Our model yacht customers haul both sheets with one swinging arm, and general-purpose servos stall or drown at that job. We need a sealed, high-torque sail servo whose output swings through a limited angle, with no drum.

1. Volume is 20,000 a year. Works cost should stay under USD 16 each.
2. Stall torque is 1.08 N m at 6 V, which is 10 N at the tip of our 108 mm sail arm. It must hold a third of that through a race.
3. Swing is 140°, at 107°/s at 6 V without load.
4. It runs from a receiver at 4.8 to 6 V and draws at most 11 W. The plug is three-pole at 2.54 mm pitch. Pulses run from 1120 to 1900 µs, with neutral at 1520.
5. It fits our boats' tray: a 45 x 24 mm cut-out, with screws on 52.4 x 13.2 mm through rubber grommets that need 5 mm holes. At most 31 mm may hang below the tray, and 57 mm is the limit for its whole height. The lead leaves below the tray.
6. Our arms need a standard 25-tooth, 5.9 mm spline with an M2.6 thread. Also supply a fitting for 1.5 mm wire links, with strokes of about 14 and 16 mm, that stands stall and stays within 12 mm of the shaft's axis.
7. Mass is 85 g at most.
8. Free play at the arm's tip is 5 mm at most.
9. It lives in salt spray and bilge water, and people pull on the lead.
10. An owner must be able to change gears with a screwdriver without losing neutral.

The maker is a hobby servo firm with moulding, small turning, milling, gear cutting and board assembly. It can buy in stampings, castings, sintered and moulded metal parts, extrusions, rubber, springs, heat treatment and plating.

---

**From sheet pull to gear ratio**

The arm sets the torque: 10 N at 108 mm is 1.08 N m. The wire link sets the side load. For a stroke of at least 14 mm over 140° I put its hole 7.6 mm from the axis, and there stall pulls with 1080/7.6 = 142 N while the link is square to its radius. So I size the gears for the torque and the shaft for the link.

A brushed motor 17 mm across and 20 long gives 4.1 mN m at stall and 8,100 rpm free, and draws 0.7 A. At 90% a stage, four stages of 414:1 give 4.1 x 414 x 0.9⁴ = 1.11 N m, or 1.08 after 3% lost in bridge and lead. Free speed is 8,100/414 = 19.6 rpm, or 117°/s. The brief asks for 107°/s, which leaves 9% for gear friction.

Three stages would be cheaper. For the same ratio each must give about 7.5:1, and a ten-tooth pinion of module 0.5 then needs a 75-tooth wheel, 38 mm across, in a case 19 mm wide inside. Four it is: 10:60, 11:54, 10:39 and 10:36, in modules 0.25, 0.3, 0.4 and 0.5 as the torque grows.

**Folding the train into 44 mm**

The cut-out allows a case of 44 x 23 mm, about 40 x 19 inside. With every stage on its own axis, output and motor lie 11.5 + 9.8 + 9.8 + 8.75 = 39.9 mm apart, before counting half a motor and half a gear. I fold the train back and forth between two fixed 2 mm pins, so it takes 21.3 mm from output to outer pin. A lying motor would need a right-angle mesh. Standing under a deck, it leaves the other end free for the position sensor.

The fold puts the outer pin only 1.05 mm from the motor's axis, straight above its pinion. A hood moulded on the deck bridges the pinion and carries the pin, and the second wheel is a bell that turns over the hood.

Tooth loads choose the metals. The first wheel sees about 3 N and can be moulded acetal. The first pinion and second wheel are brass. Gear 3 takes 0.33 N m, so its wheel sees 333/7.8 = 43 N at the teeth and about 1,100 MPa on the flanks. Brass would see some 890 MPa and starts to flow near 500. 42CrMo4 at 30 HRC flows at about 1,250, so it may serve, and it can be hobbed as bought. The last mesh carries 1080/9 = 120 N, about 1,300 MPa on the flanks. That needs hardened steel on both sides, so the third pinion and the output gear are stainless 420. The second pinion is the same steel.

The middle pin takes those 120 N near the middle of its 11.3 mm span. That is 120 x 11.3/4 = 339 N mm, or about 430 MPa in a 2 mm pin, so both pins are hardened needle rollers.

**A short shaft with a hard side pull**

The link can bear at the disc's top face, 10.35 mm above the middle of the upper bearing, and the bearings stand 9.7 mm apart. The 142 N becomes 294 N above and 152 N below. Tooth load adds up to 34 and 94 N, so the bearings see about 325 and 245 N. Plain bushes at a friction of 0.15 would eat 0.15 x 570 x 3 = 257 N mm, a quarter of stall. I use two open ball bearings, 6 x 13 x 3.5, rated 438 N static.

A link that jams at the end of the swing, 70° from square, takes 142/cos 70° = 415 N. The upper bearing would then see 415 x (10.35 + 9.7)/9.7 + 34 = 892 N, twice its rating. So the controller needs a link setting, for a link that is square at neutral; the model has none yet. It would lower stall torque with the cosine of the angle from neutral, to 1080 x cos 70° = 369 N mm at the ends. The hole's lever is 7.6 x cos 70° = 2.6 mm there, so the pull stays at 142 N; the setting may slow the link there. It is to be on when the servo leaves the works, because the horn is fitted, and a servo programmer on the plug is to turn it off to give a sail arm full torque. A jammed link must also be tried at both ends of the swing before release.

The lower bearing sits inside the output gear and runs on a hollow post of the deck. It adds no height, and the potentiometer's shaft comes up through the post. The post bends with about 23 MPa where it steps to 6 mm. Its root has a 1.5 mm fillet, where I estimate a peak of 76 MPa, to be tested.

The output gear joins teeth, shaft, spline, stop lug, bearing seat and a D socket. Cutting it from bar means a long row of set-ups on hard-wearing steel, and the cost aim rules that out at 20,000 a year. Metal injection moulding gives all of it at once; only the thread is cut and the bearing seats ground. The motor pinion comes from drawn pinion wire, drilled and parted.

**Shells and water**

Die-cast aluminium is 1.75 times as dense as PBT with 30% glass and would still need its seats machined, so I mould three PBT shells: a gear cover with the lugs, a middle case with the deck, and a bottom cover. Their outer walls carry draft. The gear train's seats get closer bands than the rest.

Each joint has an eight-sided spigot with a 1 mm cord round it in a groove 0.75 deep, a 25% squeeze. The cord runs inside the four screws, and each screw has its own small O-ring under the head. The shaft's O-ring has a 1.5 mm cord in a 1.3 mm gap, in the top of the cone and covered by the horn's hub. The lead leaves through a nitrile grommet with a passage smaller than its cores. Behind it two jaws pinch the 1.4 mm cores to 1.1, so that a tug stops there.

The horn is glass-filled nylon, 21.2 mm across, with 1.6 mm holes at radii of 7.6 and 8.4. Their strokes are 14.3 and 15.8 mm.

**Neutral that survives a gear change**

The potentiometer's shaft has one flat, the acetal coupler has one flat inside and one outside, and the gear's socket has one. Output and sensor can meet at one angle only. The stop lug meets two ribs in the cover at 90° each way, 20° beyond the commanded travel. At final test the controller finds both stops and stores neutral and span.

Apart from the lead's own ends there are no wires inside. The motor's tags and the potentiometer's legs are soldered straight through the board, which comes with lead, grommet and plug fitted.

Assembly starts with the middle case. Motor, potentiometer and board go in from below and are soldered from the open end. Pins, gear 1, output gear, gear 2 and gear 3 drop in from above in that order, greased, followed by the upper bearing. Both covers go on and four 2 x 32 mm screws clamp all three shells. Label, shaft seal and horn come last. The output shaft keeps 0.2 mm of end float, so the screws never load the bearings. For service the horn and four screws come off; the pins should stay in the deck, because its sockets are drawn at 1.99 mm and the cover's at 2.02.

**Check against the brief**

- Cost: not costed; parts and labour have to be priced against USD 16 before release. The moulded shells, net-shape output gear, pinion wire and soldered-through board serve it.
- Stall torque: 1.08 N m by calculation, with no margin and before the shaft seal's drag, and over the whole swing only with the link setting off. A stronger motor has to be found before release; to be tested.
- Holding: a third of stall is 0.36 N m. A third of stall current heats the winding with 0.233² x 8.6 = 0.47 W; to be tested in the sealed case.
- Swing: the stops leave 180° and the controller is set for 140°; to be tested. Speed: 117°/s before gear friction, against 107, but the link setting may lower it toward the ends of the swing, so it counts over the whole swing only with the setting off; to be tested.
- Supply: 0.7 A x 6 V = 4.2 W at stall and at most twice that, 8.4 W, on a reversal at full speed, against 11, met. At 4.8 V the board's 3.3 V regulator has 1.5 V in hand. Plug: three poles at 2.54 mm, met. Pulse range: set in the controller, to be tested.
- Tray: pattern (52.4 x 13.2 mm) and holes (5 mm) met. The case clears the cut-out by 0.5 mm a side, but the grommet's nose stands out 4 mm, so the servo has to go in tilted, lead end first, with the rubber nose bent if need be; to be tested. It hangs 27.6 mm below its lugs (limit 31) and is 51.4 mm high over the horn screw (limit 57), both met. The lead leaves 22 mm below the lugs, met.
- Spline, thread, and the link fitting's strokes and reach: met, with 25 teeth on 5.9 mm, M2.6, 14.3 and 15.8 mm, and the disc reaching 10.6 mm from the axis, under the 12. Stall on a link at the ends of the swing: missed until the controller gets its link setting. With that on, the pull is 369/2.6 = 142 N and the upper bearing sees no more than 325 of its 438 N; to be tested. The fitting's strength at stall is to be tested.
- Mass: 73 g of 85, met.
- Free play: I estimate 1° at drawn sizes and 1.9° at mid-tolerance, or 3.6 mm at the tip, of 5 allowed. The far end of the tolerances could pass 5 mm and has to be worked out; if it does, the bands must be tightened. To be tested.
- Water, salt and lead tug: to be tested.
- Gear change: met for the three compound gears and the output gear, which lift out by hand, if the horn goes back on the same spline tooth. Missed for the motor pinion: it is pressed on its shaft and stays with the motor, which is soldered to the board, so an owner can't change it. Before release I need to know whether you accept that for this one gear. If not, a pinion that comes off by hand and a way to reach it under the hood have to be worked out; the model has neither.

Some places are thin. The third wheel's flanks work at 1,100 of 1,250 MPa at the pitch point; the higher stress nearer the pinion's root has to be worked out. The brass mesh sees about 500 MPa at stall, where brass starts to flow. That stays open: both its gears must change to 42CrMo4, which would see some 720 MPa. The upper bearing has a factor of 1.35 against a link at stall, toward the ends of the swing only with the link setting. The motor pinion has a rim of only 0.49 mm over its pressed shaft. There is no brake, so without power only friction and the motor's cogging hold the sheet.

design.py (build123d, millimetres) builds the pieces and their assembly, and ends with product, the parts list, where each made piece names the folder of its shop programs. Its other words: bodies: what moves as one, the first standing still; joins: how the copies of a body hold; joints: a tree, each at 0 in the pose drawn; couples: gears, screws, belts and cables; cables: drawn only; order: each copy with the way it comes from, and how far; show: about six seconds of the product at work; stands: false if it is held, hung or bolted down; mounted: what a wall, door or bench holds; yearly: how many are made in a year; spec: the ratings, loads, sizes and flows of such a product; drives: what moves each axis; tools: tool points with their payload; tolerances: datums, sizes and fits that matter, by piece. Part 1 of 2:

FILE: design.py
"""Sealed sail servo for model yachts: 1.08 N m, 140 degrees, four spur stages of 414:1, 4.8 to 6 V."""

import math
from collections import namedtuple

from build123d import *


# Case. Its three shells share one origin, the middle of the base.
CASE_W, CASE_L, CASE_H = 23, 44, 43
LOWER_SEAM, MAIN_SEAM, SEAM_BREAK = 3.5, 27, 0.2
CORNER_R, EDGE_R, CREASE_R = 1.5, 1, 0.25
WALL, RIB, RIB_ROOT, DRAFT, LEAD_IN, INSIDE_R = 1.5, 1, 1.3, 0.5, 0.3, 0.5
TAPER = 0.1  # draft of a short moulded hub or bore, on the radius
NOSE_Z, ROOF_Z, CREST_Y, CREST_R, HEEL, HEEL_R = 38.8, 42.3, 0.5, 25, 2.5, 2
PLATFORM, PLATFORM_R = 18.5, 0.6
PAD_Y, PAD_L, PAD_FRONT_SLOPE, PAD_SIDE_SLOPE, TONGUE_D = -9.3, 13.5, 23, 9, 3.8
LABEL_W, LABEL_L, LABEL_T, LABEL_R, RECESS_DEPTH, RECESS_GAP = 15.4, 10.2, 0.2, 0.5, 0.3, 0.15
CONE_D, CONE_TOP_D, CONE_H = 14, 11, 2
LUG_SPAN, LUG_W, LUG_TOP, LUG_T, LUG_R, LUG_ROOT_R = 57, 20.6, 31.8, 4.2, 0.6, 1
MOUNT_X, MOUNT_Y, MOUNT_D, MOUNT_SLOT = 13.2, 52.4, 5, 2.9  # takes the servo's rubber mounting grommets
LUG_RIB_W, LUG_RIB_BACK, LUG_RIB_LOW, LUG_RIB_HIGH, LUG_RIB_R, LUG_EDGE_R = 1.6, 0.7, 0.8, 2.1, 0.4, 0.15
LUG_POCKET_W, LUG_POCKET_L = 5, 3.6
RELIEF, RELIEF_H, RELIEF_R, RELIEF_EDGE_R = 4.5, 1.3, 2.1, 0.4

# Sealed joints: an eight-sided spigot with the gasket round it, inside the screws
SPIGOT_W, SPIGOT_L, SPIGOT_CUT, SPIGOT_R, SPIGOT_H, SPIGOT_PLAY = 19.1, 40.1, 4.8, 1.5, 1, 0.05
KEY_GAP = 1.6  # a gap in the bottom cover's spigot takes a rib of the middle case, so that the cover goes on one way only
GASKET_CORD, GROOVE_W, GROOVE_DEPTH = 1, 1.25, 0.75
SCREW_X, SCREW_Y, CASE_SCREW_L, CASE_HEAD_D, CASE_HEAD_H = 18.4, 39.4, 32, 4, 1.2
SCREW_D, SCREW_CLEAR, SCREW_PILOT, PILOT_MOUTH = 2, 2.2, 1.7, 1.8
TIP_ROOM = 0.5
PILOT_DEPTHS = 8, 10  # at the low and the tall end
SCREW_SEAL_CORD, SCREW_GLAND_D, SCREW_GLAND_DEPTH = 0.5, 3.2, 0.4

# Gear train: 20 degree involutes; thinned is a gear's share of the backlash, and depth the tooth's height in modules
Gear = namedtuple("Gear", "module teeth shift thinned depth", defaults=(0.02, 2.25))
MOTOR_PINION, WHEEL_1 = Gear(0.25, 10, 0.4, 0, 2.45), Gear(0.25, 60, -0.4, 0.09, 2.45)  # runs with its centres 0.1 off either way
PINION_1, WHEEL_2 = Gear(0.3, 11, 0.4), Gear(0.3, 54, -0.25)  # shifted to the centres of the third stage
PINION_2, WHEEL_3 = Gear(0.4, 10, 0.4), Gear(0.4, 39, -0.4)
PINION_3, OUTPUT_WHEEL = Gear(0.5, 10, 0.4), Gear(0.5, 36, -0.4, 0.03)
SPLINE_TEETH, SPLINE_D, SPLINE_ROOT_D = 25, 5.9, 5.3  # the standard 25-tooth servo spline
PRESSURE_ANGLE = 20
PRESS, FLANK_PLAY = 0.03, 0.02  # a toothed fit is tight over its tips and free on its flanks
SLIP = 0.02  # play of a pilot, on the radius


def centres(pinion, wheel):
    return pinion.module * (pinion.teeth + wheel.teeth) / 2


OUTPUT_Y = 10.3
MIDDLE_Y = OUTPUT_Y - centres(PINION_3, OUTPUT_WHEEL)
OUTER_Y = MIDDLE_Y - centres(PINION_2, WHEEL_3)
MOTOR_Y = MIDDLE_Y - centres(MOTOR_PINION, WHEEL_1)
TRAVEL, STOPS, POT_ANGLE, NEUTRAL = 140, 180, 270, 90  # at neutral the stop lug points to +y
PULSES = 1120, 1520, 1900  # microseconds, for one end of the travel, for neutral and for the other end

# Deck, pins and gear blanks
DECK_TOP, DECK_T, END_PLAY, HOOD_GAP = 26, 1.8, 0.1, 0.15
DECK_UNDER = DECK_TOP - DECK_T
PIN_D, PINION_BORE, PIN_BOSS_D = 2, 2.03, 4.4
DECK_SOCKET, COVER_SOCKET = 1.99, 2.02  # the pins stay in the deck when the cover is lifted
MIDDLE_PIN_Z, MIDDLE_PIN_L, OUTER_PIN_L, PIN_ROOM = DECK_TOP - 1, 15.8, 11.8, 0.2
HOOD_D, HOOD_TOP, HOOD_ROOF = 8, 29.9, 0.9
MOTOR_PINION_L, MOTOR_END_D, KNURL_D, KNURL_L, KNURL_RIBS, KNURL_CREST = 2.2, 1, 1.08, 1.8, 4, 0.03
GEAR_1_Z, PINION_1_L, WHEEL_1_FACE = 27.2, 3.9, 1.2
WHEEL_2_Z, WHEEL_2_FACE, BELL_D, BELL_H, BELL_BORE, BELL_DEPTH = 28.9, 1.8, 12, 5.9, 10, 3.9
GEAR_2_Z, PINION_2_L = WHEEL_2_Z + BELL_DEPTH, 6.8
OUTER_BOSS_TOP = GEAR_2_Z - END_PLAY
GEAR_3_Z, PINION_3_L, WHEEL_3_FACE = GEAR_1_Z + PINION_1_L + END_PLAY, 7.1, 2.5
WHEEL_3_Z = GEAR_3_Z + PINION_3_L - WHEEL_3_FACE
Stub = namedtuple("Stub", "d pilot length")  # a pinion's end, turned down, and the hole that its wheel is broached from
STUB_1, STUB_2, STUB_3 = Stub(3.7, 2.9, WHEEL_1_FACE), Stub(4.6, 3.45, BELL_H - BELL_DEPTH), Stub(5.7, 4.25, WHEEL_3_FACE)
GEAR_BREAK, SOCKET_LEAD_IN = 0.1, 0.35

# Output shaft: heights from the underside of the output gear's hub
# Stall against a link on the horn puts 325 N on the upper bearing and 245 N on the lower; each bears 438 N.
BEARING_BORE, BEARING_D, BEARING_W, INNER_RING_D, OUTER_RING_BORE = 6, 13, 3.5, 8, 11  # R-1360
BEARING_SEAT_D, CAGE_SET, END_FLOAT = 12.99, 0.4, 0.2  # the float keeps the case screws' load off the bearings
OUTPUT_Z, HUB_D, HUB_H, OUTPUT_FACE = 28.9, 15.4, 2.3, 4
POST_D, SHOULDER_D, SHOULDER_H, SHOULDER_R, SPLINE_L, OUTPUT_L = 7.2, 6.6, 9.7, 0.3, 3.5, 19.9
POST_ROOT_R = 1.5  # the post alone carries the lower bearing's load into the deck
RING_RELIEF_D, RING_RELIEF_H = 10, 0.2
COUPLER_D, COUPLER_FLAT, COUPLER_H, CRUSH_R, CRUSH, POT_SHAFT_ROOM = 4.8, 1.6, 2.2, 0.3, 0.05, 0.2
STOP_R, STOP_L, STOP_T, STOP_H, STOP_RIB_T, STOP_RIB_Z = 7, 2.2, 2, 2.5, 3, 35.7
UPPER_BEARING_Z = OUTPUT_Z + SHOULDER_H
# The shaft's gland lies in the top of the cone: water presses the ring on to its floor, and the horn's hub covers it.
SHAFT_SEAL_CORD, SHAFT_GLAND_D, SHAFT_GLAND_H, SHAFT_HOLE_D = 1.5, 8.6, 1.6, 6.3
SHAFT_GLAND_Z = CASE_H + CONE_H - SHAFT_GLAND_H
HORN_THREAD, HORN_PITCH, HORN_TAP_DRILL, HORN_TAP_DEPTH, HORN_DRILL_DEPTH = 2.6, 0.45, 2.15, 6, 7.5

# The moulded seats of the gear train are held closer than the rest of the case: under and over the size as drawn
DECK_SOCKET_BAND, COVER_SOCKET_BAND, POST_BAND, BEARING_SEAT_BAND = (-0.005, 0.06), (-0.02, 0.045), (-0.07, 0.01), (-0.025, 0.08)
MOTOR_SEAT_BAND, SHAFT_GLAND_BAND = (-0.04, 0.04), (-0.07, 0.02)

# Horn: heights from the mouth of its spline
HORN_D, HORN_T, HORN_H, HORN_ANGLE = 21.2, 2.2, 5.4, 6
HORN_Z = OUTPUT_Z + OUTPUT_L - SPLINE_L
HORN_HUB_D, HORN_HUB_R, HORN_WEB, HORN_SCREW_CLEAR = 9, 0.6, 1, 2.8
HORN_CONE_D, HORN_RING_D, HORN_RING_H, HORN_WELL_D = 9.2, 7.1, 0.5, 6.1
HORN_HOLE_D, HORN_INNER_R, HORN_OUTER_R, HORN_HOLE_SPREAD = 1.6, 7.6, 8.4, 25
MARK_R, MARK_L, MARK_W, MARK_H, MARK_RIB_W = 5.3, 2, 0.5, 0.2, 0.3
HORN_SCREW_L, HORN_HEAD_D, HORN_HEAD_H, HORN_RECESS_ANGLE = 6, 5.2, 1.6, 37

# Motor, potentiometer, board and lead
MOTOR_D, MOTOR_L, MOTOR_BOSS_D, MOTOR_BOSS_H, MOTOR_SHAFT_D, MOTOR_SHAFT_L = 17, 20, 6, 1.5, 1.5, 4.5
MOTOR_SCREW_PITCH, MOTOR_SCREW_L, MOTOR_TAG_PITCH, POCKET_PLAY = 12, 4, 12, 0.1
POT_W, POT_H, POT_COLLAR_D, POT_COLLAR_H, POT_SHAFT_D, POT_FLAT = 10, 4.5, 4.5, 1.2, 3, 0.5
POT_LEG_PITCH, POT_LEG_OFFSET, POT_LEG_D, POT_SPACER_H, POT_FENCE_H = 2.5, 4, 0.8, 12, 2.5
POT_EAR_W, POT_EAR_T, POT_SCREW_PITCH, POT_SCREW_L, POT_BOSS_W = 4, 1, 14.4, 5, 4.4
POT_PEG_AT, POT_PEG_D, POT_PEG_H = (3.3, 3.3), 1.5, 0.9
POST_BORE, POT_Z = 3.4, DECK_UNDER - 0.2  # the potentiometer hangs clear of the deck, so that its ears seat
COUPLER_Z = OUTPUT_Z + BEARING_W + RING_RELIEF_H
BOARD_W, BOARD_L, BOARD_T, BOARD_CUT, BOARD_Z, BOARD_BOSS_HOLE = 16.4, 31.6, 0.8, 1.5, 3.1, 6.6
SOLDER_END_Z = BOARD_Z - 0.6  # the motor's tags and the potentiometer's legs end here
LEDGE_YS, LEDGE_X, BOARD_PLAY, PARTITION_Z = (2.8, 13.5), 7, 0.2, 6.5
Pads = namedtuple("Pads", "places hole")
LEAD_PADS = Pads([(x, 12.4) for x in (-2.2, 0, 2.2)], 0.9)  # ground, supply, signal
MOTOR_PADS = Pads([(side * MOTOR_TAG_PITCH / 2, MOTOR_Y) for side in (-1, 1)], 1.9)
POT_PADS = Pads([(k * POT_LEG_PITCH, OUTPUT_Y - POT_LEG_OFFSET) for k in (-1, 0, 1)], 1.1)
CLAMP_Y, CLAMP_W, CLAMP_GAP, CLAMP_WEB_Z = 17.1, 7, 1.1, 8.6  # two jaws pinch the lead by a fifth as the case is closed
NOTCH_W, NOTCH_H, NOTCH_DRAFT = 7, 4, 3
GROMMET_LIP, GROMMET_NOSE, GROMMET_R, GROMMET_SQUEEZE = 0.8, 4, 0.6, 0.2
LEAD_D, LEAD_PITCH, LEAD_Z, LEAD_BORE, LEAD_WAIST = 1.4, 1.45, 5.6, 1.2, 0.4  # flat three-core lead, 22 AWG
COIL_X, COIL_Y, COIL_R, COIL_QUARTERS = -26, 28, 12, 11
PLUG_W, PLUG_L, PLUG_T, PLUG_PITCH, PLUG_Y = 7.9, 14, 2.6, 2.54, 34  # three-pole receiver plug, 2.54 pitch

ON_FLOOR = (Align.CENTER, Align.CENTER, Align.MIN)
HANGING = (Align.CENTER, Align.CENTER, Align.MAX)


def level(z):
    return Plane.XY.offset(z)


def slope(angle):
    return math.tan(math.radians(angle))


def polar(radius, angle):
    return radius * math.cos(math.radians(angle)), radius * math.sin(math.radians(angle))


def rims(part, z, radius):
    """The round edges of that radius at that height."""
    return [e for e in part.edges().filter_by(GeomType.CIRCLE) if abs(e.radius - radius) < 0.01 and abs(e.arc_center.Z - z) < 0.01]


# Gear teeth

def tip_d(gear):
    return gear.module * (gear.teeth + 2 + 2 * gear.shift)


def root_d(gear):
    return tip_d(gear) - 2 * gear.depth * gear.module


def half_tooth(gear, radius):
    """Half the angle that a tooth takes at that radius."""
    pitch_r, pressure = gear.module * gear.teeth / 2, math.radians(PRESSURE_ANGLE)
    thickness = gear.module * (math.pi / 2 + 2 * gear.shift * math.tan(pressure)) - gear.thinned
    roll = math.acos(min(1, pitch_r * math.cos(pressure) / radius))
    return math.degrees(thickness / (2 * pitch_r) + math.tan(pressure) - pressure - math.tan(roll) + roll)


def tooth_flank(gear):
    """One flank from root to tip as (radius, angle): three points on the root's fillet, then the involute."""
    root, tip, m = root_d(gear) / 2, tip_d(gear) / 2, gear.module
    start = max(m * gear.teeth / 2 * math.cos(math.radians(PRESSURE_ANGLE)), root + 0.4 * m)
    involute = [(r, half_tooth(gear, r)) for r in (start + (tip - start) * f for f in (0, 0.1, 0.3, 0.6, 1))]
    return [(root + up * m, involute[0][1] + math.degrees(out * m / root)) for up, out in ((0, 0.3), (0.14, 0.09))] + involute


def toothed(gear):
    """A spur gear's outline, with a tooth on +x."""
    flank, step = tooth_flank(gear), 360 / gear.teeth
    (root, foot), (tip, crest) = flank[0], flank[-1]
    with BuildSketch() as outline:
        with BuildLine():
            for at in (step * k for k in range(gear.teeth)):
                for side in (-1, 1):
                    points = [polar(r, at + side * a) for r, a in flank]
                    ThreePointArc(points[:3])
                    Spline(points[2:])
                ThreePointArc(polar(tip, at - crest), polar(tip, at), polar(tip, at + crest))
                ThreePointArc(polar(root, at + foot), polar(root, at + step / 2), polar(root, at + step - foot))
        make_face()
    return outline.sketch


def socket_corners(pinion, stub):
    """The toothed hole for a pinion's stub: the flanks enter freely and clock it, then the tips grip."""
    wider = pinion._replace(thinned=pinion.thinned - FLANK_PLAY)
    _, (_, fillet_angle), (start, _), *_ = tooth_flank(wider)
    tip = (stub.d - PRESS) / 2
    flank = [(stub.pilot / 2, fillet_angle)] + [(r, half_tooth(wider, r)) for r in (start + (tip - start) * f for f in (0, 0.3, 0.6, 1))]
    tooth = [(r, -a) for r, a in flank] + flank[::-1]
    return [polar(r, 360 * k / pinion.teeth + a) for k in range(pinion.teeth) for r, a in tooth]


def spline_corners():
    """The serration of shaft and horn, with a tooth on +x."""
    tooth = [(SPLINE_ROOT_D / 2, -0.42), (SPLINE_D / 2, -0.1), (SPLINE_D / 2, 0.1), (SPLINE_ROOT_D / 2, 0.42)]
    return [polar(r, 360 * (k + part) / SPLINE_TEETH) for k in range(SPLINE_TEETH) for r, part in tooth]


def flatted(d, flat):
    """A D section: a circle with one flat, that far from its centre toward -x."""
    with BuildSketch() as section:
        Circle(d / 2)
        with Locations((-flat, 0)):
            Rectangle(d, d, align=(Align.MAX, Align.CENTER), mode=Mode.SUBTRACT)
    return section.sketch


def meshed(gear, other, other_angle, toward):
    """The angle at which a gear meshes with the other, from which it lies in the direction toward."""
    return toward + 180 + (180 - (other_angle - toward) * other.teeth) / gear.teeth


GEAR_3_ANGLE = meshed(PINION_3, OUTPUT_WHEEL, NEUTRAL, -90)
GEAR_2_ANGLE = meshed(PINION_2, WHEEL_3, GEAR_3_ANGLE, -90)
GEAR_1_ANGLE = meshed(PINION_1, WHEEL_2, GEAR_2_ANGLE, 90)
ROTOR_ANGLE = meshed(MOTOR_PINION, WHEEL_1, GEAR_1_ANGLE, -90)


# Case

def case_outline(z):
    """The outside of the case at that height; it is widest at the lower seam."""
    inset = abs(z - LOWER_SEAM) * slope(DRAFT)
    with BuildSketch(level(z)) as outline:
        RectangleRounded(CASE_W - 2 * inset, CASE_L - 2 * inset, CORNER_R - inset)
    return outline.sketch


def octagon(z, grown=0.0):
    """The spigot's outline, grown all round."""
    with BuildSketch(level(z)) as outline:
        Rectangle(SPIGOT_W + 2 * grown, SPIGOT_L + 2 * grown)
        chamfer(outline.vertices(), SPIGOT_CUT + 2 * grown * slope(22.5) * math.sqrt(0.5))
        fillet(outline.vertices(), SPIGOT_R + grown)
    return outline.sketch


def roof_profile(under=0.0):
    """The gear cover from the side, or its ceiling that far under the roof."""
    end = CASE_L / 2
    crest, heel = (CREST_Y, ROOF_Z - under), (end - HEEL - under * slope(22.5), ROOF_Z - under)
    with BuildSketch(Plane.YZ) as profile:
        Polygon((-end, 0), (end, 0), (end, heel[1] - (end - heel[0])), heel, crest, (-end, NOSE_Z - under), align=None)
        fillet(profile.vertices().sort_by_distance((*crest, 0))[0], CREST_R - under)
        fillet(profile.vertices().sort_by_distance((*heel, 0))[0], HEEL_R - under)
    return profile.sketch


def roof_rim(part):
    """The edges where the roof meets the upright walls."""
    roof = part.faces().filter_by(lambda f: f.normal_at().Z > 0.5).edges()
    walls = part.faces().filter_by(lambda f: abs(f.normal_at().Z) < 0.5).edges()
    return [edge for edge in roof if edge in walls]


def well(z, grown, depth):
    """An eight-sided room that opens at z, with draft and a rounded floor; it runs up if depth is positive."""
    with BuildPart() as room:
        extrude(octagon(z, grown), amount=depth, taper=DRAFT)
        fillet(room.edges().group_by(Axis.Z)[-1 if depth > 0 else 0], min(INSIDE_R, (SPIGOT_R + grown) / 2))
    return room.part


def lug_rib(root, wall, high):
    """The sloping rib between a lug's holes, blended into the lug on both sides."""
    knee, nose = (wall, LUG_TOP + LUG_RIB_HIGH), LUG_SPAN / 2 - LUG_RIB_BACK
    with BuildPart() as rib:
        with BuildSketch(Plane.YZ) as side:
            Polygon((root, LUG_TOP), (nose, LUG_TOP), (nose - CREASE_R, LUG_TOP + LUG_RIB_LOW), knee, (wall, high), (root, high), align=None)
            fillet(side.vertices().sort_by_distance((*knee, 0))[0], LUG_ROOT_R)
            fillet(side.vertices().sort_by_distance((nose, LUG_TOP + LUG_RIB_LOW, 0))[0], CREASE_R)
        extrude(amount=LUG_RIB_W, both=True)
        with BuildSketch(Plane.XZ):
            with Locations((0, LUG_TOP)), GridLocations(3 * LUG_RIB_W, 0, 2, 1):
                RectangleRounded(2 * LUG_RIB_W, 2 * LUG_T, LUG_RIB_R, align=(Align.CENTER, Align.MIN))
        extrude(amount=-LUG_SPAN, mode=Mode.SUBTRACT)
    return rib.part


def lug():
    """The mounting lug of the +y end, with its rib and two open holes."""
    root, wall, tip, under = CASE_L / 2 - WALL, CASE_L / 2 - LEAD_IN, LUG_SPAN / 2, LUG_TOP - LUG_T
    high = LUG_TOP + LUG_RIB_HIGH + LUG_ROOT_R
    with BuildPart() as part:
        with BuildSketch(level(under)):
            with Locations((0, (root + tip) / 2)):
                RectangleRounded(LUG_W, tip - root, LUG_R)
        extrude(amount=LUG_T + 2 * LUG_ROOT_R, taper=DRAFT)
        with BuildSketch(Plane.YZ) as side:
            Polygon((root, 0), (tip + 1, 0), (tip + 1, LUG_TOP), (wall, LUG_TOP), (wall, high), (root, high), align=None)
            fillet(side.vertices().sort_by_distance((wall, LUG_TOP, 0))[0], LUG_ROOT_R)
        extrude(amount=LUG_W, both=True, mode=Mode.INTERSECT)
        fillet(part.edges().sort_by_distance((0, tip, LUG_TOP))[0], LUG_EDGE_R)
        with Locations((0, MOUNT_Y / 2, under)), GridLocations(MOUNT_X, 0, 2, 1):
            Cone(MOUNT_D / 2, MOUNT_D / 2 + 2 * LUG_T * slope(DRAFT), 2 * LUG_T, align=ON_FLOOR, mode=Mode.SUBTRACT)
        with BuildSketch(Plane.XZ.offset(-tip)):
            with Locations((0, under)), GridLocations(MOUNT_X, 0, 2, 1):
                Trapezoid(MOUNT_SLOT, 2 * LUG_T, 90 - DRAFT, rotation=180, align=(Align.CENTER, Align.MAX))
        extrude(amount=MOUNT_D / 2, mode=Mode.SUBTRACT)
        add(lug_rib(root, wall, high))
        with BuildSketch(level(under)):  # cored from below
            with Locations((0, tip - WALL - LUG_POCKET_L / 2)):
                RectangleRounded(LUG_POCKET_W, LUG_POCKET_L, LUG_R)
        extrude(amount=LUG_T - WALL, taper=2, mode=Mode.SUBTRACT)
    return part.part


def label_pad(inset=0.0):
    """The level pad that stands out of the sloping roof, or the room inside it."""
    top, foot = CASE_H - inset - RECESS_DEPTH * bool(inset), NOSE_Z - inset
    front, side = (top - foot) * slope(PAD_FRONT_SLOPE), (top - foot) * slope(PAD_SIDE_SLOPE)
    width, length = PLATFORM - 2 * inset, PAD_L - 2 * inset
    with BuildPart() as pad:
        with BuildSketch(level(foot)):
            with Locations((0, PAD_Y + (side - front) / 2)):
                RectangleRounded(width + 2 * side, length + front + side, PLATFORM_R + side)
        with BuildSketch(level(top)):
            with Locations((0, PAD_Y)):
                RectangleRounded(width, length, PLATFORM_R)
        loft(ruled=True)
        fillet(pad.edges().group_by(Axis.Z)[-1], CREASE_R)
    return pad.part


def gear_room():
    with BuildPart() as room:
        extrude(octagon(MAIN_SEAM, SPIGOT_PLAY), amount=CASE_H - MAIN_SEAM, taper=DRAFT)
        extrude(roof_profile(WALL), amount=CASE_W, both=True, mode=Mode.INTERSECT)
        fillet(roof_rim(room), INSIDE_R)
        add(label_pad(WALL))
    return room.part


def make_gear_cover():
    pins = [(MIDDLE_Y, GEAR_3_Z + PINION_3_L + END_PLAY, MIDDLE_PIN_Z + MIDDLE_PIN_L), (OUTER_Y, GEAR_2_Z + PINION_2_L + END_PLAY, HOOD_TOP + OUTER_PIN_L)]
    with BuildPart() as cover:
        extrude(case_outline(MAIN_SEAM), amount=CASE_H - MAIN_SEAM, taper=DRAFT)
        extrude(roof_profile(), amount=CASE_W, both=True, mode=Mode.INTERSECT)
        fillet(roof_rim(cover), EDGE_R)
        chamfer(cover.edges().group_by(Axis.Z)[0], SEAM_BREAK)
        # Square platform and cone round the output
        with BuildSketch(level(ROOF_Z - EDGE_R)):
            with Locations((0, OUTPUT_Y)):
                RectangleRounded(PLATFORM, PLATFORM, PLATFORM_R)
        extrude(amount=CASE_H - ROOF_Z + EDGE_R, taper=1)
        fillet(cover.edges().group_by(Axis.Z)[-1], CREASE_R)
        with Locations((0, OUTPUT_Y, CASE_H)):
            Cone(CONE_D / 2, CONE_TOP_D / 2, CONE_H, align=ON_FLOOR)
        # Label pad, with the tongue over the middle pin
        add(label_pad())
        with BuildSketch(level(CASE_H)):
            with Locations((0, MIDDLE_Y - TONGUE_D / 4)):
                SlotCenterToCenter(TONGUE_D / 2, TONGUE_D, rotation=90)
        extrude(amount=-WALL)
        with BuildSketch(level(CASE_H)):
            with Locations((0, PAD_Y)):
                RectangleRounded(LABEL_W + 2 * RECESS_GAP, LABEL_L + 2 * RECESS_GAP, LABEL_R)
        extrude(amount=-RECESS_DEPTH, mode=Mode.SUBTRACT)
        with PolarLocations(0, 2):
            add(lug())
        add(gear_room(), mode=Mode.SUBTRACT)
        # Bearing boss, pin bosses and the two stop ribs
        with Locations((0, OUTPUT_Y, UPPER_BEARING_Z)):
            Cylinder(BEARING_D / 2 + WALL, ROOF_Z - RIB - UPPER_BEARING_Z, align=ON_FLOOR)
        for y, gear_top, _ in pins:
            with Locations((0, y, gear_top)):
                Cylinder(PIN_BOSS_D / 2, ROOF_Z - RIB / 2 - gear_top, align=ON_FLOOR)
        with BuildSketch(level(ROOF_Z - RIB)):
            inner, outer = BEARING_D / 2 + LEAD_IN, SPIGOT_W / 2 + RIB / 2
            with Locations(*[(side * (inner + outer) / 2, OUTPUT_Y - (STOP_T + STOP_RIB_T) / 2) for side in (-1, 1)]):
                Rectangle(outer - inner, STOP_RIB_T)
        extrude(amount=STOP_RIB_Z - ROOF_Z + RIB, taper=DRAFT)
        # Bearing seat, seal gland, pin sockets and screw pilots
        with Locations((0, OUTPUT_Y, UPPER_BEARING_Z)):
            Cylinder(BEARING_SEAT_D / 2, BEARING_W + END_FLOAT, align=ON_FLOOR, mode=Mode.SUBTRACT)
            Cylinder(RING_RELIEF_D / 2, BEARING_W + END_FLOAT + RING_RELIEF_H, align=ON_FLOOR, mode=Mode.SUBTRACT)
            Cylinder(SHAFT_HOLE_D / 2, SHAFT_GLAND_Z - UPPER_BEARING_Z, align=ON_FLOOR, mode=Mode.SUBTRACT)
        with Locations((0, OUTPUT_Y, SHAFT_GLAND_Z)):
            Cylinder(SHAFT_GLAND_D / 2, SHAFT_GLAND_H, align=ON_FLOOR, mode=Mode.SUBTRACT)
        for y, gear_top, pin_top in pins:
            with Locations((0, y, gear_top)):
                Cylinder(COVER_SOCKET / 2, pin_top + PIN_ROOM - gear_top, align=ON_FLOOR, mode=Mode.SUBTRACT)
            chamfer(rims(cover, gear_top, COVER_SOCKET / 2), LEAD_IN)
        for end, depth in zip((-1, 1), PILOT_DEPTHS):
            with Locations((0, end * SCREW_Y / 2, MAIN_SEAM)), GridLocations(SCREW_X, 0, 2, 1):
                Cone(PILOT_MOUTH / 2, PILOT_MOUTH / 2 - depth * slope(DRAFT), depth, align=ON_FLOOR, mode=Mode.SUBTRACT)
        chamfer(rims(cover, UPPER_BEARING_Z, BEARING_SEAT_D / 2) + rims(cover, MAIN_SEAM, PILOT_MOUTH / 2), LEAD_IN)
        chamfer(rims(cover, CASE_H + CONE_H, SHAFT_GLAND_D / 2), SEAM_BREAK)
    return cover.part


def sealing_rim():
    """A spigot that stands on z = 0, with a lead-in at its top."""
    with BuildPart() as rim:
        extrude(octagon(0), amount=SPIGOT_H)
        chamfer(rim.edges().group_by(Axis.Z)[-1], LEAD_IN)
        extrude(octagon(0, -RIB), amount=SPIGOT_H, mode=Mode.SUBTRACT)
    return rim.part


def gasket_groove():
    """The groove that hangs under z = 0, round the spigot."""
    with BuildPart() as groove:
        extrude(octagon(0, GROOVE_W), amount=-GROOVE_DEPTH)
        extrude(octagon(0), amount=-GROOVE_DEPTH, mode=Mode.SUBTRACT)
    return groove.part


def pinion_hood():
    """The bridge over the motor pinion that carries the outer pin; it is cut back so that gear 1 drops past it."""
    with BuildPart() as hood:
        with BuildSketch(level(DECK_TOP)):
            with Locations((0, MOTOR_Y)):
                Circle(HOOD_D / 2)
        extrude(amount=HOOD_TOP - DECK_TOP, taper=DRAFT)
        with Locations((0, OUTER_Y, HOOD_TOP)):
            Cylinder(PIN_BOSS_D / 2, OUTER_BOSS_TOP - HOOD_TOP, align=ON_FLOOR)
        with Locations((0, MIDDLE_Y, DECK_TOP)):
            clear, height = tip_d(WHEEL_1) / 2 + HOOD_GAP, GEAR_2_Z - DECK_TOP
            Cone(clear, clear + height * slope(DRAFT), height, align=ON_FLOOR, mode=Mode.SUBTRACT)
    return hood.part


def hood_room():
    with BuildPart() as room:
        Cone(MOTOR_BOSS_D / 2, MOTOR_BOSS_D / 2 - TAPER, HOOD_TOP - HOOD_ROOF - DECK_TOP, align=ON_FLOOR)
    return room.part


def board_ledges():
    """Four ribs that the board lies under; their toes reach down inside the bottom cover's spigot."""
    wall_x = SPIGOT_W / 2 + RIB / 2
    with BuildPart() as ledges:
        with BuildSketch(level(DECK_UNDER)):
            with Locations(*[(side * (LEDGE_X + wall_x) / 2, y) for side in (-1, 1) for y in LEDGE_YS]):
                Rectangle(wall_x - LEDGE_X, RIB_ROOT)
        extrude(amount=BOARD_Z + BOARD_T - DECK_UNDER, taper=DRAFT)
        with Locations(level(LOWER_SEAM)), PolarLocations(SPIGOT_W / 2 - RIB - BOARD_PLAY, 2):
            Box(2 * RIB, SPIGOT_L, SPIGOT_H + BOARD_PLAY, align=(Align.MIN, Align.CENTER, Align.MIN), mode=Mode.SUBTRACT)
    return ledges.part


def clamp_jaw(root_z, face_z):
    """One jaw of the lead's clamp, with rounded edges where it presses into the insulation."""
    with BuildPart() as jaw:
        with BuildSketch(level(root_z)):
            with Locations((0, CLAMP_Y)):
                Rectangle(CLAMP_W, WALL)
        extrude(amount=face_z - root_z, taper=DRAFT)
        fillet(jaw.edges().group_by(Axis.Z)[-1 if face_z > root_z else 0].filter_by(Axis.X), CREASE_R)
    return jaw.part


def notch():
    """The grommet's notch, from the outside of the end wall at y = 0 inward."""
    with BuildPart() as cut:
        with BuildSketch(Plane.XZ):
            Trapezoid(NOTCH_W, NOTCH_H, 90 - NOTCH_DRAFT, align=(Align.CENTER, Align.MIN))
        extrude(amount=2 * WALL)
    return cut.part


def make_middle_case():
    height, wall_x = MAIN_SEAM - LOWER_SEAM, SPIGOT_W / 2 + RIB / 2
    motor_side, pot_side = MOTOR_D / 2 + POCKET_PLAY, POT_W / 2 + POCKET_PLAY
    with BuildPart() as case:
        extrude(case_outline(LOWER_SEAM), amount=height, taper=DRAFT)
        # All that follows is inside
        add(well(LOWER_SEAM, SPIGOT_PLAY, DECK_UNDER - LOWER_SEAM), mode=Mode.SUBTRACT)
        add(well(MAIN_SEAM, -RIB, DECK_TOP - MAIN_SEAM), mode=Mode.SUBTRACT)
        with Locations(level(MAIN_SEAM)):
            add(sealing_rim())
            add(gasket_groove(), mode=Mode.SUBTRACT)
        # On the deck: hood, middle pin's boss, and the post for the lower bearing
        add(pinion_hood())
        with Locations((0, MIDDLE_Y, DECK_TOP)):
            Cylinder(PIN_BOSS_D / 2, GEAR_1_Z - END_PLAY - DECK_TOP, align=ON_FLOOR)
        with Locations((0, OUTPUT_Y, DECK_TOP)):
            Cylinder(POST_D / 2, OUTPUT_Z - DECK_TOP, align=ON_FLOOR)
            Cylinder(BEARING_BORE / 2, OUTPUT_Z + BEARING_W - DECK_TOP, align=ON_FLOOR)
        fillet(rims(case, DECK_TOP, POST_D / 2), POST_ROOT_R)
        # Under the deck: the motor's pocket of a partition and three ribs; the end rib runs on down and keys the bottom cover
        with BuildSketch(level(DECK_UNDER)):
            with Locations((0, MOTOR_Y + motor_side)):
                Rectangle(2 * wall_x, RIB_ROOT, align=(Align.CENTER, Align.MIN))
            with Locations((0, MOTOR_Y)):
                with PolarLocations(motor_side, 2):
                    Rectangle(wall_x - motor_side, RIB_ROOT, align=(Align.MIN, Align.CENTER))
        extrude(amount=PARTITION_Z - DECK_UNDER, taper=DRAFT)
        with BuildSketch(level(DECK_UNDER)):
            with Locations((0, MOTOR_Y - motor_side)):
                Rectangle(RIB_ROOT, SPIGOT_L / 2 + RIB / 2 + MOTOR_Y - motor_side, align=(Align.CENTER, Align.MAX))
        extrude(amount=LOWER_SEAM + POCKET_PLAY - DECK_UNDER, taper=DRAFT)
        add(board_ledges())
        # The upper jaw of the lead's clamp, tied to the end wall above the grommet
        add(clamp_jaw(DECK_UNDER, LEAD_Z + CLAMP_GAP / 2))
        with BuildSketch(level(DECK_UNDER)):
            with Locations((0, CLAMP_Y)):
                Rectangle(RIB_ROOT, SPIGOT_L / 2 + RIB / 2 - CLAMP_Y, align=(Align.CENTER, Align.MIN))
        extrude(amount=CLAMP_WEB_Z - DECK_UNDER, taper=DRAFT)
        # The potentiometer's fence, screw bosses and the hole for its peg
        with BuildSketch(level(DECK_UNDER)):
            with Locations((0, OUTPUT_Y)):
                RectangleRounded(2 * (pot_side + RIB), 2 * (pot_side + RIB), RIB)
                Rectangle(2 * pot_side, 2 * pot_side, mode=Mode.SUBTRACT)
        extrude(amount=-POT_FENCE_H)
        with BuildSketch(level(DECK_UNDER)):
            with Locations((0, OUTPUT_Y)), PolarLocations(pot_side, 2):
                Rectangle(wall_x - pot_side, POT_BOSS_W, align=(Align.MIN, Align.CENTER))
        extrude(amount=POT_Z - POT_H + POT_EAR_T - DECK_UNDER, taper=DRAFT)
        with Locations((0, OUTPUT_Y, POT_Z - POT_H)), PolarLocations(POT_SCREW_PITCH / 2, 2):
            Cylinder(SCREW_PILOT / 2, POT_SCREW_L + TIP_ROOM, align=ON_FLOOR, mode=Mode.SUBTRACT)
        with Locations((0, OUTPUT_Y, DECK_UNDER)), Locations(POT_PEG_AT):
            Cylinder(POT_PEG_D / 2 + POCKET_PLAY, POT_PEG_H, align=ON_FLOOR, mode=Mode.SUBTRACT)
        # Holes through the deck
        with Locations((0, MOTOR_Y, DECK_UNDER)):
            Cylinder(MOTOR_BOSS_D / 2, DECK_T, align=ON_FLOOR, mode=Mode.SUBTRACT)
            with PolarLocations(MOTOR_SCREW_PITCH / 2, 2):
                Cylinder(SCREW_CLEAR / 2, DECK_T, align=ON_FLOOR, mode=Mode.SUBTRACT)
        with Locations((0, MOTOR_Y, DECK_TOP)):
            add(hood_room(), mode=Mode.SUBTRACT)
        with Locations((0, OUTPUT_Y, DECK_UNDER)):
            Cylinder(POT_COLLAR_D / 2, POT_COLLAR_H, align=ON_FLOOR, mode=Mode.SUBTRACT)
            Cone(POST_BORE / 2 + TAPER, POST_BORE / 2, OUTPUT_Z + BEARING_W - DECK_UNDER, align=ON_FLOOR, mode=Mode.SUBTRACT)
        with Locations((0, MIDDLE_Y, MIDDLE_PIN_Z), (0, OUTER_Y, HOOD_TOP)):
            Cylinder(DECK_SOCKET / 2, PIN_BOSS_D, align=ON_FLOOR, mode=Mode.SUBTRACT)
        with Locations(level(LOWER_SEAM)), GridLocations(SCREW_X, SCREW_Y, 2, 2):
            Cone(SCREW_CLEAR / 2 + height * slope(DRAFT), SCREW_CLEAR / 2, height, align=ON_FLOOR, mode=Mode.SUBTRACT)
        with Locations((0, CASE_L / 2, LOWER_SEAM)):
            add(notch(), mode=Mode.SUBTRACT)
        chamfer(rims(case, OUTPUT_Z + BEARING_W, BEARING_BORE / 2) + rims(case, GEAR_1_Z - END_PLAY, DECK_SOCKET / 2)
                + rims(case, DECK_UNDER, MOTOR_BOSS_D / 2) + rims(case, DECK_UNDER, POT_COLLAR_D / 2), LEAD_IN)
        chamfer(rims(case, OUTER_BOSS_TOP, DECK_SOCKET / 2), SEAM_BREAK)
    return case.part


def sole():
    """The part of the bottom cover that stands on the floor, between the corner reliefs."""
    with BuildPart() as part:
        extrude(case_outline(LOWER_SEAM), amount=-LOWER_SEAM, taper=DRAFT)
        fillet(part.edges().group_by(Axis.Z)[0], EDGE_R)
        with BuildSketch(level(LOWER_SEAM)):
            with GridLocations(CASE_W, CASE_L, 2, 2):
                RectangleRounded(2 * RELIEF, 2 * RELIEF, RELIEF_R)
        extrude(amount=-LOWER_SEAM, mode=Mode.SUBTRACT)
    return part.part


def make_bottom_cover():
    with BuildPart() as cover:
        extrude(case_outline(LOWER_SEAM), amount=RELIEF_H - LOWER_SEAM, taper=DRAFT)
        fillet(cover.edges().group_by(Axis.Z)[0], RELIEF_EDGE_R)
        add(sole())
        chamfer(cover.faces().sort_by(Axis.Z)[-1].edges(), SEAM_BREAK)
        # Tray, keyed spigot, groove, board posts, the clamp's lower jaw and screw holes
        add(well(LOWER_SEAM, -RIB, WALL - LOWER_SEAM), mode=Mode.SUBTRACT)
        with Locations(level(LOWER_SEAM)):
            add(sealing_rim())
            add(gasket_groove(), mode=Mode.SUBTRACT)
        with BuildSketch(Plane.XZ.offset(SPIGOT_L / 2)):
            with Locations((0, LOWER_SEAM)):
                Trapezoid(KEY_GAP + 2 * LEAD_IN, SPIGOT_H, 90 - math.degrees(math.atan(LEAD_IN / SPIGOT_H)), rotation=180, align=(Align.CENTER, Align.MAX))
        extrude(amount=-2 * RIB, mode=Mode.SUBTRACT)
        with BuildSketch(level(WALL)):
            tray_x = (SPIGOT_W - RIB) / 2
            with Locations(*[(side * (LEDGE_X + tray_x) / 2, y) for side in (-1, 1) for y in LEDGE_YS]):
                Rectangle(tray_x - LEDGE_X, RIB)
        extrude(amount=BOARD_Z - BOARD_PLAY - WALL, taper=1)
        add(clamp_jaw(WALL, LEAD_Z - CLAMP_GAP / 2))
        with Locations(level(RELIEF_H)), GridLocations(SCREW_X, SCREW_Y, 2, 2):
            Cylinder(SCREW_CLEAR / 2, LOWER_SEAM, align=ON_FLOOR, mode=Mode.SUBTRACT)
            Cylinder(SCREW_GLAND_D / 2, SCREW_GLAND_DEPTH, align=ON_FLOOR, mode=Mode.SUBTRACT)
    return cover.part


def make_label():
    with BuildPart() as label:
        with BuildSketch():
            RectangleRounded(LABEL_W, LABEL_L, LABEL_R)
        extrude(amount=LABEL_T)
    return label.part


def lead_passage():
    """The flat lead's own three-lobed section, made smaller so that the rubber seals and grips it."""
    with BuildSketch(Plane.XZ) as passage:
        with Locations((0, LEAD_Z - LOWER_SEAM)):
            Rectangle(2 * LEAD_PITCH, LEAD_WAIST)
            with GridLocations(LEAD_PITCH, 0, 3, 1):
                Circle(LEAD_BORE / 2)
    return passage.sketch


def make_grommet():
    """Seal and strain relief, drawn unsqueezed; its origin is the middle of the notch's mouth on the outside of the case"""
    wall, axis = (CASE_L - SPIGOT_L) / 2 - SPIGOT_PLAY, LEAD_Z - LOWER_SEAM
    width, height = NOTCH_W + 2 * GROMMET_LIP, NOTCH_H + GROMMET_LIP
    with BuildPart() as grommet:
        with BuildSketch(Plane.XZ):
            RectangleRounded(width, height, GROMMET_R, align=(Align.CENTER, Align.MIN))
        with BuildSketch(Plane.XZ.offset(-GROMMET_NOSE)):
            with Locations((0, axis)):
                RectangleRounded(3 * LEAD_PITCH + 2 * RIB, LEAD_D + 2 * RIB, GROMMET_R)
        loft(ruled=True)
        with BuildSketch(Plane.XZ):
            Trapezoid(NOTCH_W + 2 * GROMMET_SQUEEZE, NOTCH_H + 2 * GROMMET_SQUEEZE, 90 - NOTCH_DRAFT, align=(Align.CENTER, Align.MIN))
        extrude(amount=wall)
        with BuildSketch(Plane.XZ.offset(wall)):
            with Locations((0, SPIGOT_H + POCKET_PLAY)):
                Rectangle(width, height - SPIGOT_H - POCKET_PLAY, align=(Align.CENTER, Align.MIN))
        extrude(amount=RIB)
        extrude(lead_passage(), amount=GROMMET_NOSE, both=True, mode=Mode.SUBTRACT)
    return grommet.part


def make_board():
    """The bare amplifier board; it lies over the motor's rear boss and takes the motor's tags and the potentiometer's legs"""
    with BuildPart() as board:
        with BuildSketch() as outline:
            Rectangle(BOARD_W, BOARD_L)
            chamfer(outline.vertices(), BOARD_CUT)
            with Locations((0, MOTOR_Y)):
                Circle(BOARD_BOSS_HOLE / 2, mode=Mode.SUBTRACT)
            for pads in (LEAD_PADS, MOTOR_PADS, POT_PADS):
                with Locations(*pads.places):
                    Circle(pads.hole / 2, mode=Mode.SUBTRACT)
        extrude(amount=BOARD_T)
    return board.part


# Gears

def make_motor_pinion():
    with BuildPart() as pinion:
        extrude(toothed(MOTOR_PINION), amount=MOTOR_PINION_L)
        Cylinder(MOTOR_END_D / 2, MOTOR_PINION_L, align=ON_FLOOR, mode=Mode.SUBTRACT)
    return pinion.part


def stub_pinion(gear, length, stub, stub_on_top=False):
    """A pinion that runs on a gear pin; its teeth are turned down where the wheel is pressed on."""
    tip, bore = tip_d(gear) / 2 + 1, PINION_BORE / 2
    section = [(bore + GEAR_BREAK, 0), (stub.d / 2 - LEAD_IN, 0), (stub.d / 2, LEAD_IN), (stub.d / 2, stub.length), (tip, stub.length),
               (tip, length), (bore + GEAR_BREAK, length), (bore, length - GEAR_BREAK), (bore, GEAR_BREAK)]
    with BuildPart() as pinion:
        with BuildSketch(Plane.XZ):
            Polygon(*[(r, length - z if stub_on_top else z) for r, z in section], align=None)
        revolve(axis=Axis.Z)
        extrude(toothed(gear), amount=length, mode=Mode.INTERSECT)
    return pinion.part


def make_first_pinion():
    return stub_pinion(PINION_1, PINION_1_L, STUB_1)


def make_second_pinion():
    return stub_pinion(PINION_2, PINION_2_L, STUB_2)


def make_third_pinion():
    return stub_pinion(PINION_3, PINION_3_L, STUB_3, stub_on_top=True)


def socket(pinion, stub):
    """The toothed hole of a wheel, which hangs under its countersunk mouth at z = 0."""
    with BuildPart() as hole:
        with BuildSketch():
            Polygon(*socket_corners(pinion, stub), align=None)
        extrude(amount=-stub.length)
        Cone(0, socket_mouth(stub) / 2, socket_mouth(stub) / 2, align=HANGING)
    return hole.part


def socket_mouth(stub):
    return stub.pilot + 2 * SOCKET_LEAD_IN


def flat_wheel(gear, pinion, stub, mouth_on_top):
    with BuildPart() as wheel:
        extrude(toothed(gear), amount=stub.length)
        with Locations(level(stub.length) if mouth_on_top else head_down(0, 0, 0)):
            add(socket(pinion, stub), mode=Mode.SUBTRACT)
    return wheel.part


def make_first_wheel():
    return flat_wheel(WHEEL_1, PINION_1, STUB_1, mouth_on_top=True)


def make_second_wheel():
    """A bell that covers the hood."""
    with BuildPart() as wheel:
        extrude(toothed(WHEEL_2), amount=WHEEL_2_FACE)
        Cylinder(BELL_D / 2, BELL_H, align=ON_FLOOR)
        chamfer(rims(wheel, BELL_H, BELL_D / 2), LEAD_IN)
        Cylinder(BELL_BORE / 2, BELL_DEPTH, align=ON_FLOOR, mode=Mode.SUBTRACT)
        with Locations(level(BELL_H)):
            add(socket(PINION_2, STUB_2), mode=Mode.SUBTRACT)
    return wheel.part


def make_third_wheel():
    return flat_wheel(WHEEL_3, PINION_3, STUB_3, mouth_on_top=False)


def drill_point(d):
    return d / 2 / slope(59)


def drilled(d, depth):
    """A blind hole that hangs under z = 0 and ends in the drill's point."""
    with BuildPart() as hole:
        with BuildSketch(Plane.XZ):
            Polygon((0, 0), (0, -depth - drill_point(d)), (d / 2, -depth), (d / 2, 0), align=None)
        revolve(axis=Axis.Z)
    return hole.part


def output_moulding():
    """All that the output gear takes from its mould: hub, teeth, stop lug, shaft, spline and the coupler's socket."""
    journal_top, gear_top, socket_top = OUTPUT_L - SPLINE_L, HUB_H + OUTPUT_FACE, COUPLER_Z + COUPLER_H - OUTPUT_Z
    with BuildPart() as gear:
        Cylinder(HUB_D / 2, HUB_H, align=ON_FLOOR)
        extrude(level(HUB_H) * toothed(OUTPUT_WHEEL), amount=OUTPUT_FACE)
        with BuildSketch(level(gear_top)):
            Circle(SHOULDER_D / 2)
        extrude(amount=SHOULDER_H - gear_top, taper=DRAFT)
        with BuildSketch(level(gear_top)):
            with Locations((STOP_R, 0)):
                RectangleRounded(STOP_L, STOP_T, CREASE_R)
        extrude(amount=STOP_H)
        fillet(rims(gear, gear_top, SHOULDER_D / 2), SHOULDER_R)
        Cylinder(BEARING_BORE / 2, journal_top, align=ON_FLOOR)
        with BuildSketch(level(journal_top)):
            Polygon(*spline_corners(), align=None)
        extrude(amount=SPLINE_L)
        with BuildSketch(Plane.XZ):
            Polygon((SPLINE_D / 2 - 2 * LEAD_IN, OUTPUT_L + LEAD_IN), (SPLINE_D / 2 + LEAD_IN, OUTPUT_L - 2 * LEAD_IN), (SPLINE_D / 2 + LEAD_IN, OUTPUT_L + LEAD_IN), align=None)
        revolve(axis=Axis.Z, mode=Mode.SUBTRACT)
        # Seat of the lower bearing, and the coupler's socket, whose flat lies opposite the stop lug
        Cylinder(BEARING_SEAT_D / 2, BEARING_W, align=ON_FLOOR, mode=Mode.SUBTRACT)
        Cylinder(RING_RELIEF_D / 2, BEARING_W + RING_RELIEF_H, align=ON_FLOOR, mode=Mode.SUBTRACT)
        chamfer(rims(gear, 0, BEARING_SEAT_D / 2), LEAD_IN)
        extrude(flatted(COUPLER_D, COUPLER_FLAT), amount=socket_top, mode=Mode.SUBTRACT)
        fillet(gear.edges().filter_by_position(Axis.Z, socket_top - SLIP, socket_top + SLIP), SHOULDER_R)
    return gear.part


def make_output_gear():
    with BuildPart() as gear:
        add(output_moulding())
        with Locations(level(OUTPUT_L)):  # thread for the horn screw
            Cylinder(HORN_THREAD / 2, HORN_TAP_DEPTH, align=HANGING, mode=Mode.SUBTRACT)
            add(drilled(HORN_TAP_DRILL, HORN_DRILL_DEPTH), mode=Mode.SUBTRACT)
    return gear.part


def make_coupler():
    """Turns the potentiometer. One flat outside and one inside let it fit at one angle only; two crush ribs take up the shaft's play."""
    with BuildPart() as rib:
        Cylinder(CRUSH_R, COUPLER_H - LEAD_IN, align=HANGING)
        chamfer(rib.edges().group_by(Axis.Z)[0], 3 * CRUSH)
    with BuildPart() as coupler:
        extrude(flatted(COUPLER_D + CRUSH, COUPLER_FLAT), amount=COUPLER_H)
        chamfer(coupler.edges().group_by(Axis.Z)[-1], LEAD_IN)
        extrude(flatted(POT_SHAFT_D, POT_FLAT + CRUSH), amount=COUPLER_H, mode=Mode.SUBTRACT)
        chamfer(coupler.faces().sort_by(Axis.Z)[0].inner_wires()[0].edges(), LEAD_IN)
        with Locations((CRUSH - CRUSH_R - POT_FLAT, 0, COUPLER_H)), GridLocations(0, POT_SHAFT_D / 2, 1, 2):
            add(rib.part)
    return coupler.part


def index_rib():
    """The line of an index mark, where it runs up the cone to the ring."""
    with BuildPart() as rib:
        with BuildSketch(Plane.XZ.offset(-MARK_RIB_W / 2)):
            Polygon((HORN_RING_D / 2 - TAPER, HORN_H), (MARK_R, HORN_H), (MARK_R, HORN_H + MARK_H), (HORN_CONE_D / 2, HORN_H + MARK_H),
                    (HORN_RING_D / 2 + MARK_RIB_W, HORN_H + HORN_RING_H), (HORN_RING_D / 2 - TAPER, HORN_H + HORN_RING_H), align=None)
        extrude(amount=MARK_RIB_W)
    return rib.part


def make_horn():
    under, floor = HORN_H - HORN_T, SPLINE_L + HORN_WEB
    with BuildPart() as horn:
        with BuildSketch(Plane.XZ) as section:
            Polygon((HORN_SCREW_CLEAR / 2, 0), (HORN_HUB_D / 2 - TAPER, 0), (HORN_HUB_D / 2, under), (HORN_D / 2 - HORN_T * slope(1), under),
                    (HORN_D / 2, HORN_H), (HORN_CONE_D / 2, HORN_H), (HORN_RING_D / 2, HORN_H + HORN_RING_H), (HORN_WELL_D / 2, HORN_H + HORN_RING_H),
                    (HORN_WELL_D / 2 - TAPER, floor), (HORN_SCREW_CLEAR / 2, floor), align=None)
            fillet(section.vertices().sort_by_distance((HORN_HUB_D / 2, under, 0))[0], HORN_HUB_R)
            fillet(section.vertices().sort_by_distance((HORN_D / 2, under, 0))[0], CREASE_R)
        revolve(axis=Axis.Z)
        with BuildSketch(level(HORN_H)):  # index marks
            with PolarLocations(MARK_R, 4):
                SlotOverall(MARK_L, MARK_W)
        extrude(amount=MARK_H)
        with PolarLocations(0, 4):
            add(index_rib())
        with Locations(level(HORN_H)):
            with PolarLocations(HORN_INNER_R, 4):
                Hole(HORN_HOLE_D / 2, HORN_T)
            for side in (-1, 1):
                with PolarLocations(HORN_OUTER_R, 4, side * HORN_HOLE_SPREAD):
                    Hole(HORN_HOLE_D / 2, HORN_T)
        # Socket for the 25-tooth spline
        with BuildSketch():
            Polygon(*spline_corners(), align=None, rotation=NEUTRAL - HORN_ANGLE)
        extrude(amount=SPLINE_L, mode=Mode.SUBTRACT)
        Cone(SPLINE_D / 2 + TAPER, SPLINE_ROOT_D / 2 - TAPER, 2 * LEAD_IN, align=ON_FLOOR, mode=Mode.SUBTRACT)
    return horn.part

# Bought parts

def make_motor():
    """Can, bearing bosses and solder tags; the front face is z = 0"""
    with BuildPart() as motor:
        Cylinder(MOTOR_D / 2, MOTOR_L, align=HANGING)
        fillet(motor.edges().filter_by(GeomType.CIRCLE), 0.5)
        Cylinder(MOTOR_BOSS_D / 2 - SLIP, MOTOR_BOSS_H, align=ON_FLOOR)
        with Locations(level(-MOTOR_L)):
            Cylinder(MOTOR_BOSS_D / 2, 1.2, align=HANGING)
            with PolarLocations(MOTOR_TAG_PITCH / 2, 2):
                Box(1.6, 0.3, DECK_UNDER - MOTOR_L - SOLDER_END_Z, align=HANGING)
        with Locations(level(MOTOR_BOSS_H)):
            Hole(MOTOR_SHAFT_D / 2 + SLIP, MOTOR_L + MOTOR_BOSS_H)
        with PolarLocations(MOTOR_SCREW_PITCH / 2, 2):
            Cylinder(SCREW_D / 2, 3, align=HANGING, mode=Mode.SUBTRACT)
    return motor.part


def make_motor_rotor():
    """The shaft. Its end is ground down to a shoulder for the pinion; four sharp ribs behind a plain tip cut their own grooves in the bore"""
    shoulder, ridge = MOTOR_SHAFT_L - MOTOR_PINION_L, KNURL_D - MOTOR_END_D
    with BuildPart() as shaft:
        with Locations(level(shoulder)):
            Cylinder(MOTOR_SHAFT_D / 2, shoulder + MOTOR_L - END_PLAY, align=HANGING)
            Cylinder(MOTOR_END_D / 2, MOTOR_PINION_L, align=ON_FLOOR)
        chamfer(rims(shaft, MOTOR_SHAFT_L, MOTOR_END_D / 2), SEAM_BREAK)
        with BuildSketch(level(shoulder)):
            with PolarLocations((KNURL_D + KNURL_CREST) / 2 - ridge, KNURL_RIBS):
                RegularPolygon(ridge, 4)
            Circle(KNURL_D / 2, mode=Mode.INTERSECT)
        extrude(amount=KNURL_L)
    return shaft.part


def make_potentiometer():
    """Body, ears, collar, locating peg, and three long pointed legs in a spacer; the mounting face is z = 0"""
    with BuildPart() as pot:
        with BuildSketch():
            RectangleRounded(POT_W, POT_W, 0.8)
        extrude(amount=-POT_H)
        with BuildSketch(level(-POT_H)):
            SlotCenterToCenter(POT_SCREW_PITCH, POT_EAR_W)
            with PolarLocations(POT_SCREW_PITCH / 2, 2):
                Circle(SCREW_CLEAR / 2, mode=Mode.SUBTRACT)
        extrude(amount=POT_EAR_T)
        Cylinder(POT_COLLAR_D / 2 - SLIP, POT_COLLAR_H, align=ON_FLOOR)
        with Locations(POT_PEG_AT):
            Cylinder(POT_PEG_D / 2, POT_PEG_H, align=ON_FLOOR)
        with Locations(level(POT_COLLAR_H)):
            Hole(POT_SHAFT_D / 2 + SLIP, POT_H)
        with Locations((0, -POT_LEG_OFFSET, -POT_H)):
            Box(3 * POT_LEG_PITCH, 2 * POT_LEG_D, POT_SPACER_H, align=HANGING)
            with GridLocations(POT_LEG_PITCH, 0, 3, 1):
                Cylinder(POT_LEG_D / 2, POT_Z - POT_H - SOLDER_END_Z, align=HANGING)
        chamfer(pot.edges().group_by(Axis.Z)[0] + rims(pot, POT_PEG_H, POT_PEG_D / 2), LEAD_IN)
    return pot.part


def make_potentiometer_shaft():
    """At mid-track its one flat faces the legs."""
    top = COUPLER_Z + COUPLER_H - POT_SHAFT_ROOM - POT_Z
    with BuildPart() as shaft:
        extrude(level(top) * flatted(POT_SHAFT_D, POT_FLAT), amount=-COUPLER_H)
        chamfer(shaft.edges().group_by(Axis.Z)[-1], LEAD_IN)
        with Locations(level(top - COUPLER_H)):
            Cylinder(POT_SHAFT_D / 2, top - COUPLER_H + POT_H - POT_COLLAR_H - END_PLAY, align=HANGING)
    return shaft.part


def make_bearing_inner():
    with BuildPart() as ring:
        Cylinder(INNER_RING_D / 2, BEARING_W, align=ON_FLOOR)
        Hole(BEARING_BORE / 2)
    return ring.part


def make_bearing_outer():
    with BuildPart() as ring:
        Cylinder(BEARING_D / 2, BEARING_W, align=ON_FLOOR)
        Hole(INNER_RING_D / 2 + SLIP)
        with Locations(level(0), level(BEARING_W)):
            Cylinder(OUTER_RING_BORE / 2, 2 * CAGE_SET, mode=Mode.SUBTRACT)
    return ring.part


def dowel(length):
    with BuildPart() as pin:
        Cylinder(PIN_D / 2, length, align=ON_FLOOR)
        chamfer(pin.edges().filter_by(GeomType.CIRCLE), 0.2)
    return pin.part


def make_middle_pin():
    return dowel(MIDDLE_PIN_L)


def make_outer_pin():
    return dowel(OUTER_PIN_L)


def cross_head_screw(d, length, head_d, head_h):
    """A domed head with a cross recess; it bears on z = 0."""
    with BuildPart() as screw:
        with BuildSketch(Plane.XZ):
            with BuildLine():
                Polyline((0, head_h), (0, -length), (0.38 * d, -length), (d / 2, 0.12 * d - length), (d / 2, 0), (head_d / 2, 0), (head_d / 2, 0.4 * head_h))
                TangentArc((0, head_h), (head_d / 2, 0.4 * head_h), tangent=(1, 0))
            make_face()
        revolve(axis=Axis.Z)
        for plane in (Plane.XZ, Plane.YZ):
            with BuildSketch(plane):
                Polygon((-0.55 * d, head_h), (-0.15 * d, 0.1 * head_h), (0.15 * d, 0.1 * head_h), (0.55 * d, head_h), align=None)
            extrude(amount=0.13 * d, both=True, mode=Mode.SUBTRACT)
    return screw.part


def make_case_screw():
    return cross_head_screw(SCREW_D, CASE_SCREW_L, CASE_HEAD_D, CASE_HEAD_H)


def make_motor_screw():
    return cross_head_screw(SCREW_D, MOTOR_SCREW_L, 3.5, 1.3)


def make_potentiometer_screw():
    return cross_head_screw(SCREW_D, POT_SCREW_L, 3.5, 1.3)


def make_horn_screw():
    return cross_head_screw(HORN_THREAD, HORN_SCREW_L, HORN_HEAD_D, HORN_HEAD_H)


def o_ring(bore, cord):
    with BuildPart() as ring:
        Torus((bore + cord) / 2, cord / 2)
    return ring.part


def make_shaft_seal():
    return o_ring(BEARING_BORE, SHAFT_SEAL_CORD)


def make_screw_seal():
    return o_ring(SCREW_D, SCREW_SEAL_CORD)


def make_case_gasket():
    """A thin O-ring, as it lies in its eight-sided groove"""
    path = octagon(0, GROOVE_W / 2).face().outer_wire()
    with BuildPart() as gasket:
        with BuildSketch(Plane(path @ 0, z_dir=path % 0)):
            Circle(GASKET_CORD / 2)
        sweep(path=path)
    return gasket.part


def make_plug():
    """Receiver plug with its key rib; the wires enter at y = 0"""
    with BuildPart() as plug:
        Box(PLUG_W, PLUG_L, PLUG_T, align=(Align.CENTER, Align.MIN, Align.MIN))
        with Locations((PLUG_W / 2, PLUG_L, 0)):
            Box(1, 0.7 * PLUG_L, 0.9, align=(Align.MIN, Align.MAX, Align.MIN))
        with Locations((0, PLUG_L, PLUG_T / 2)), GridLocations(PLUG_PITCH, 0, 3, 1):
            Box(1, PLUG_L, 1, mode=Mode.SUBTRACT)
        with Locations((0, 0.6 * PLUG_L, PLUG_T)), GridLocations(PLUG_PITCH, 0, 3, 1):
            Box(1.4, 3, 0.8, mode=Mode.SUBTRACT)
    return plug.part


def on_axis(y, z, angle=0.0):
    return Location((0, y, z), (0, 0, angle))


def head_down(x, y, z):
    return Location((x, y, z), (180, 0, 0))


if __name__ == "__main__":
    corners = [(sx * SCREW_X / 2, sy * SCREW_Y / 2) for sx in (-1, 1) for sy in (-1, 1)]
    gasket, case_screw, screw_seal = make_case_gasket(), make_case_screw(), make_screw_seal()
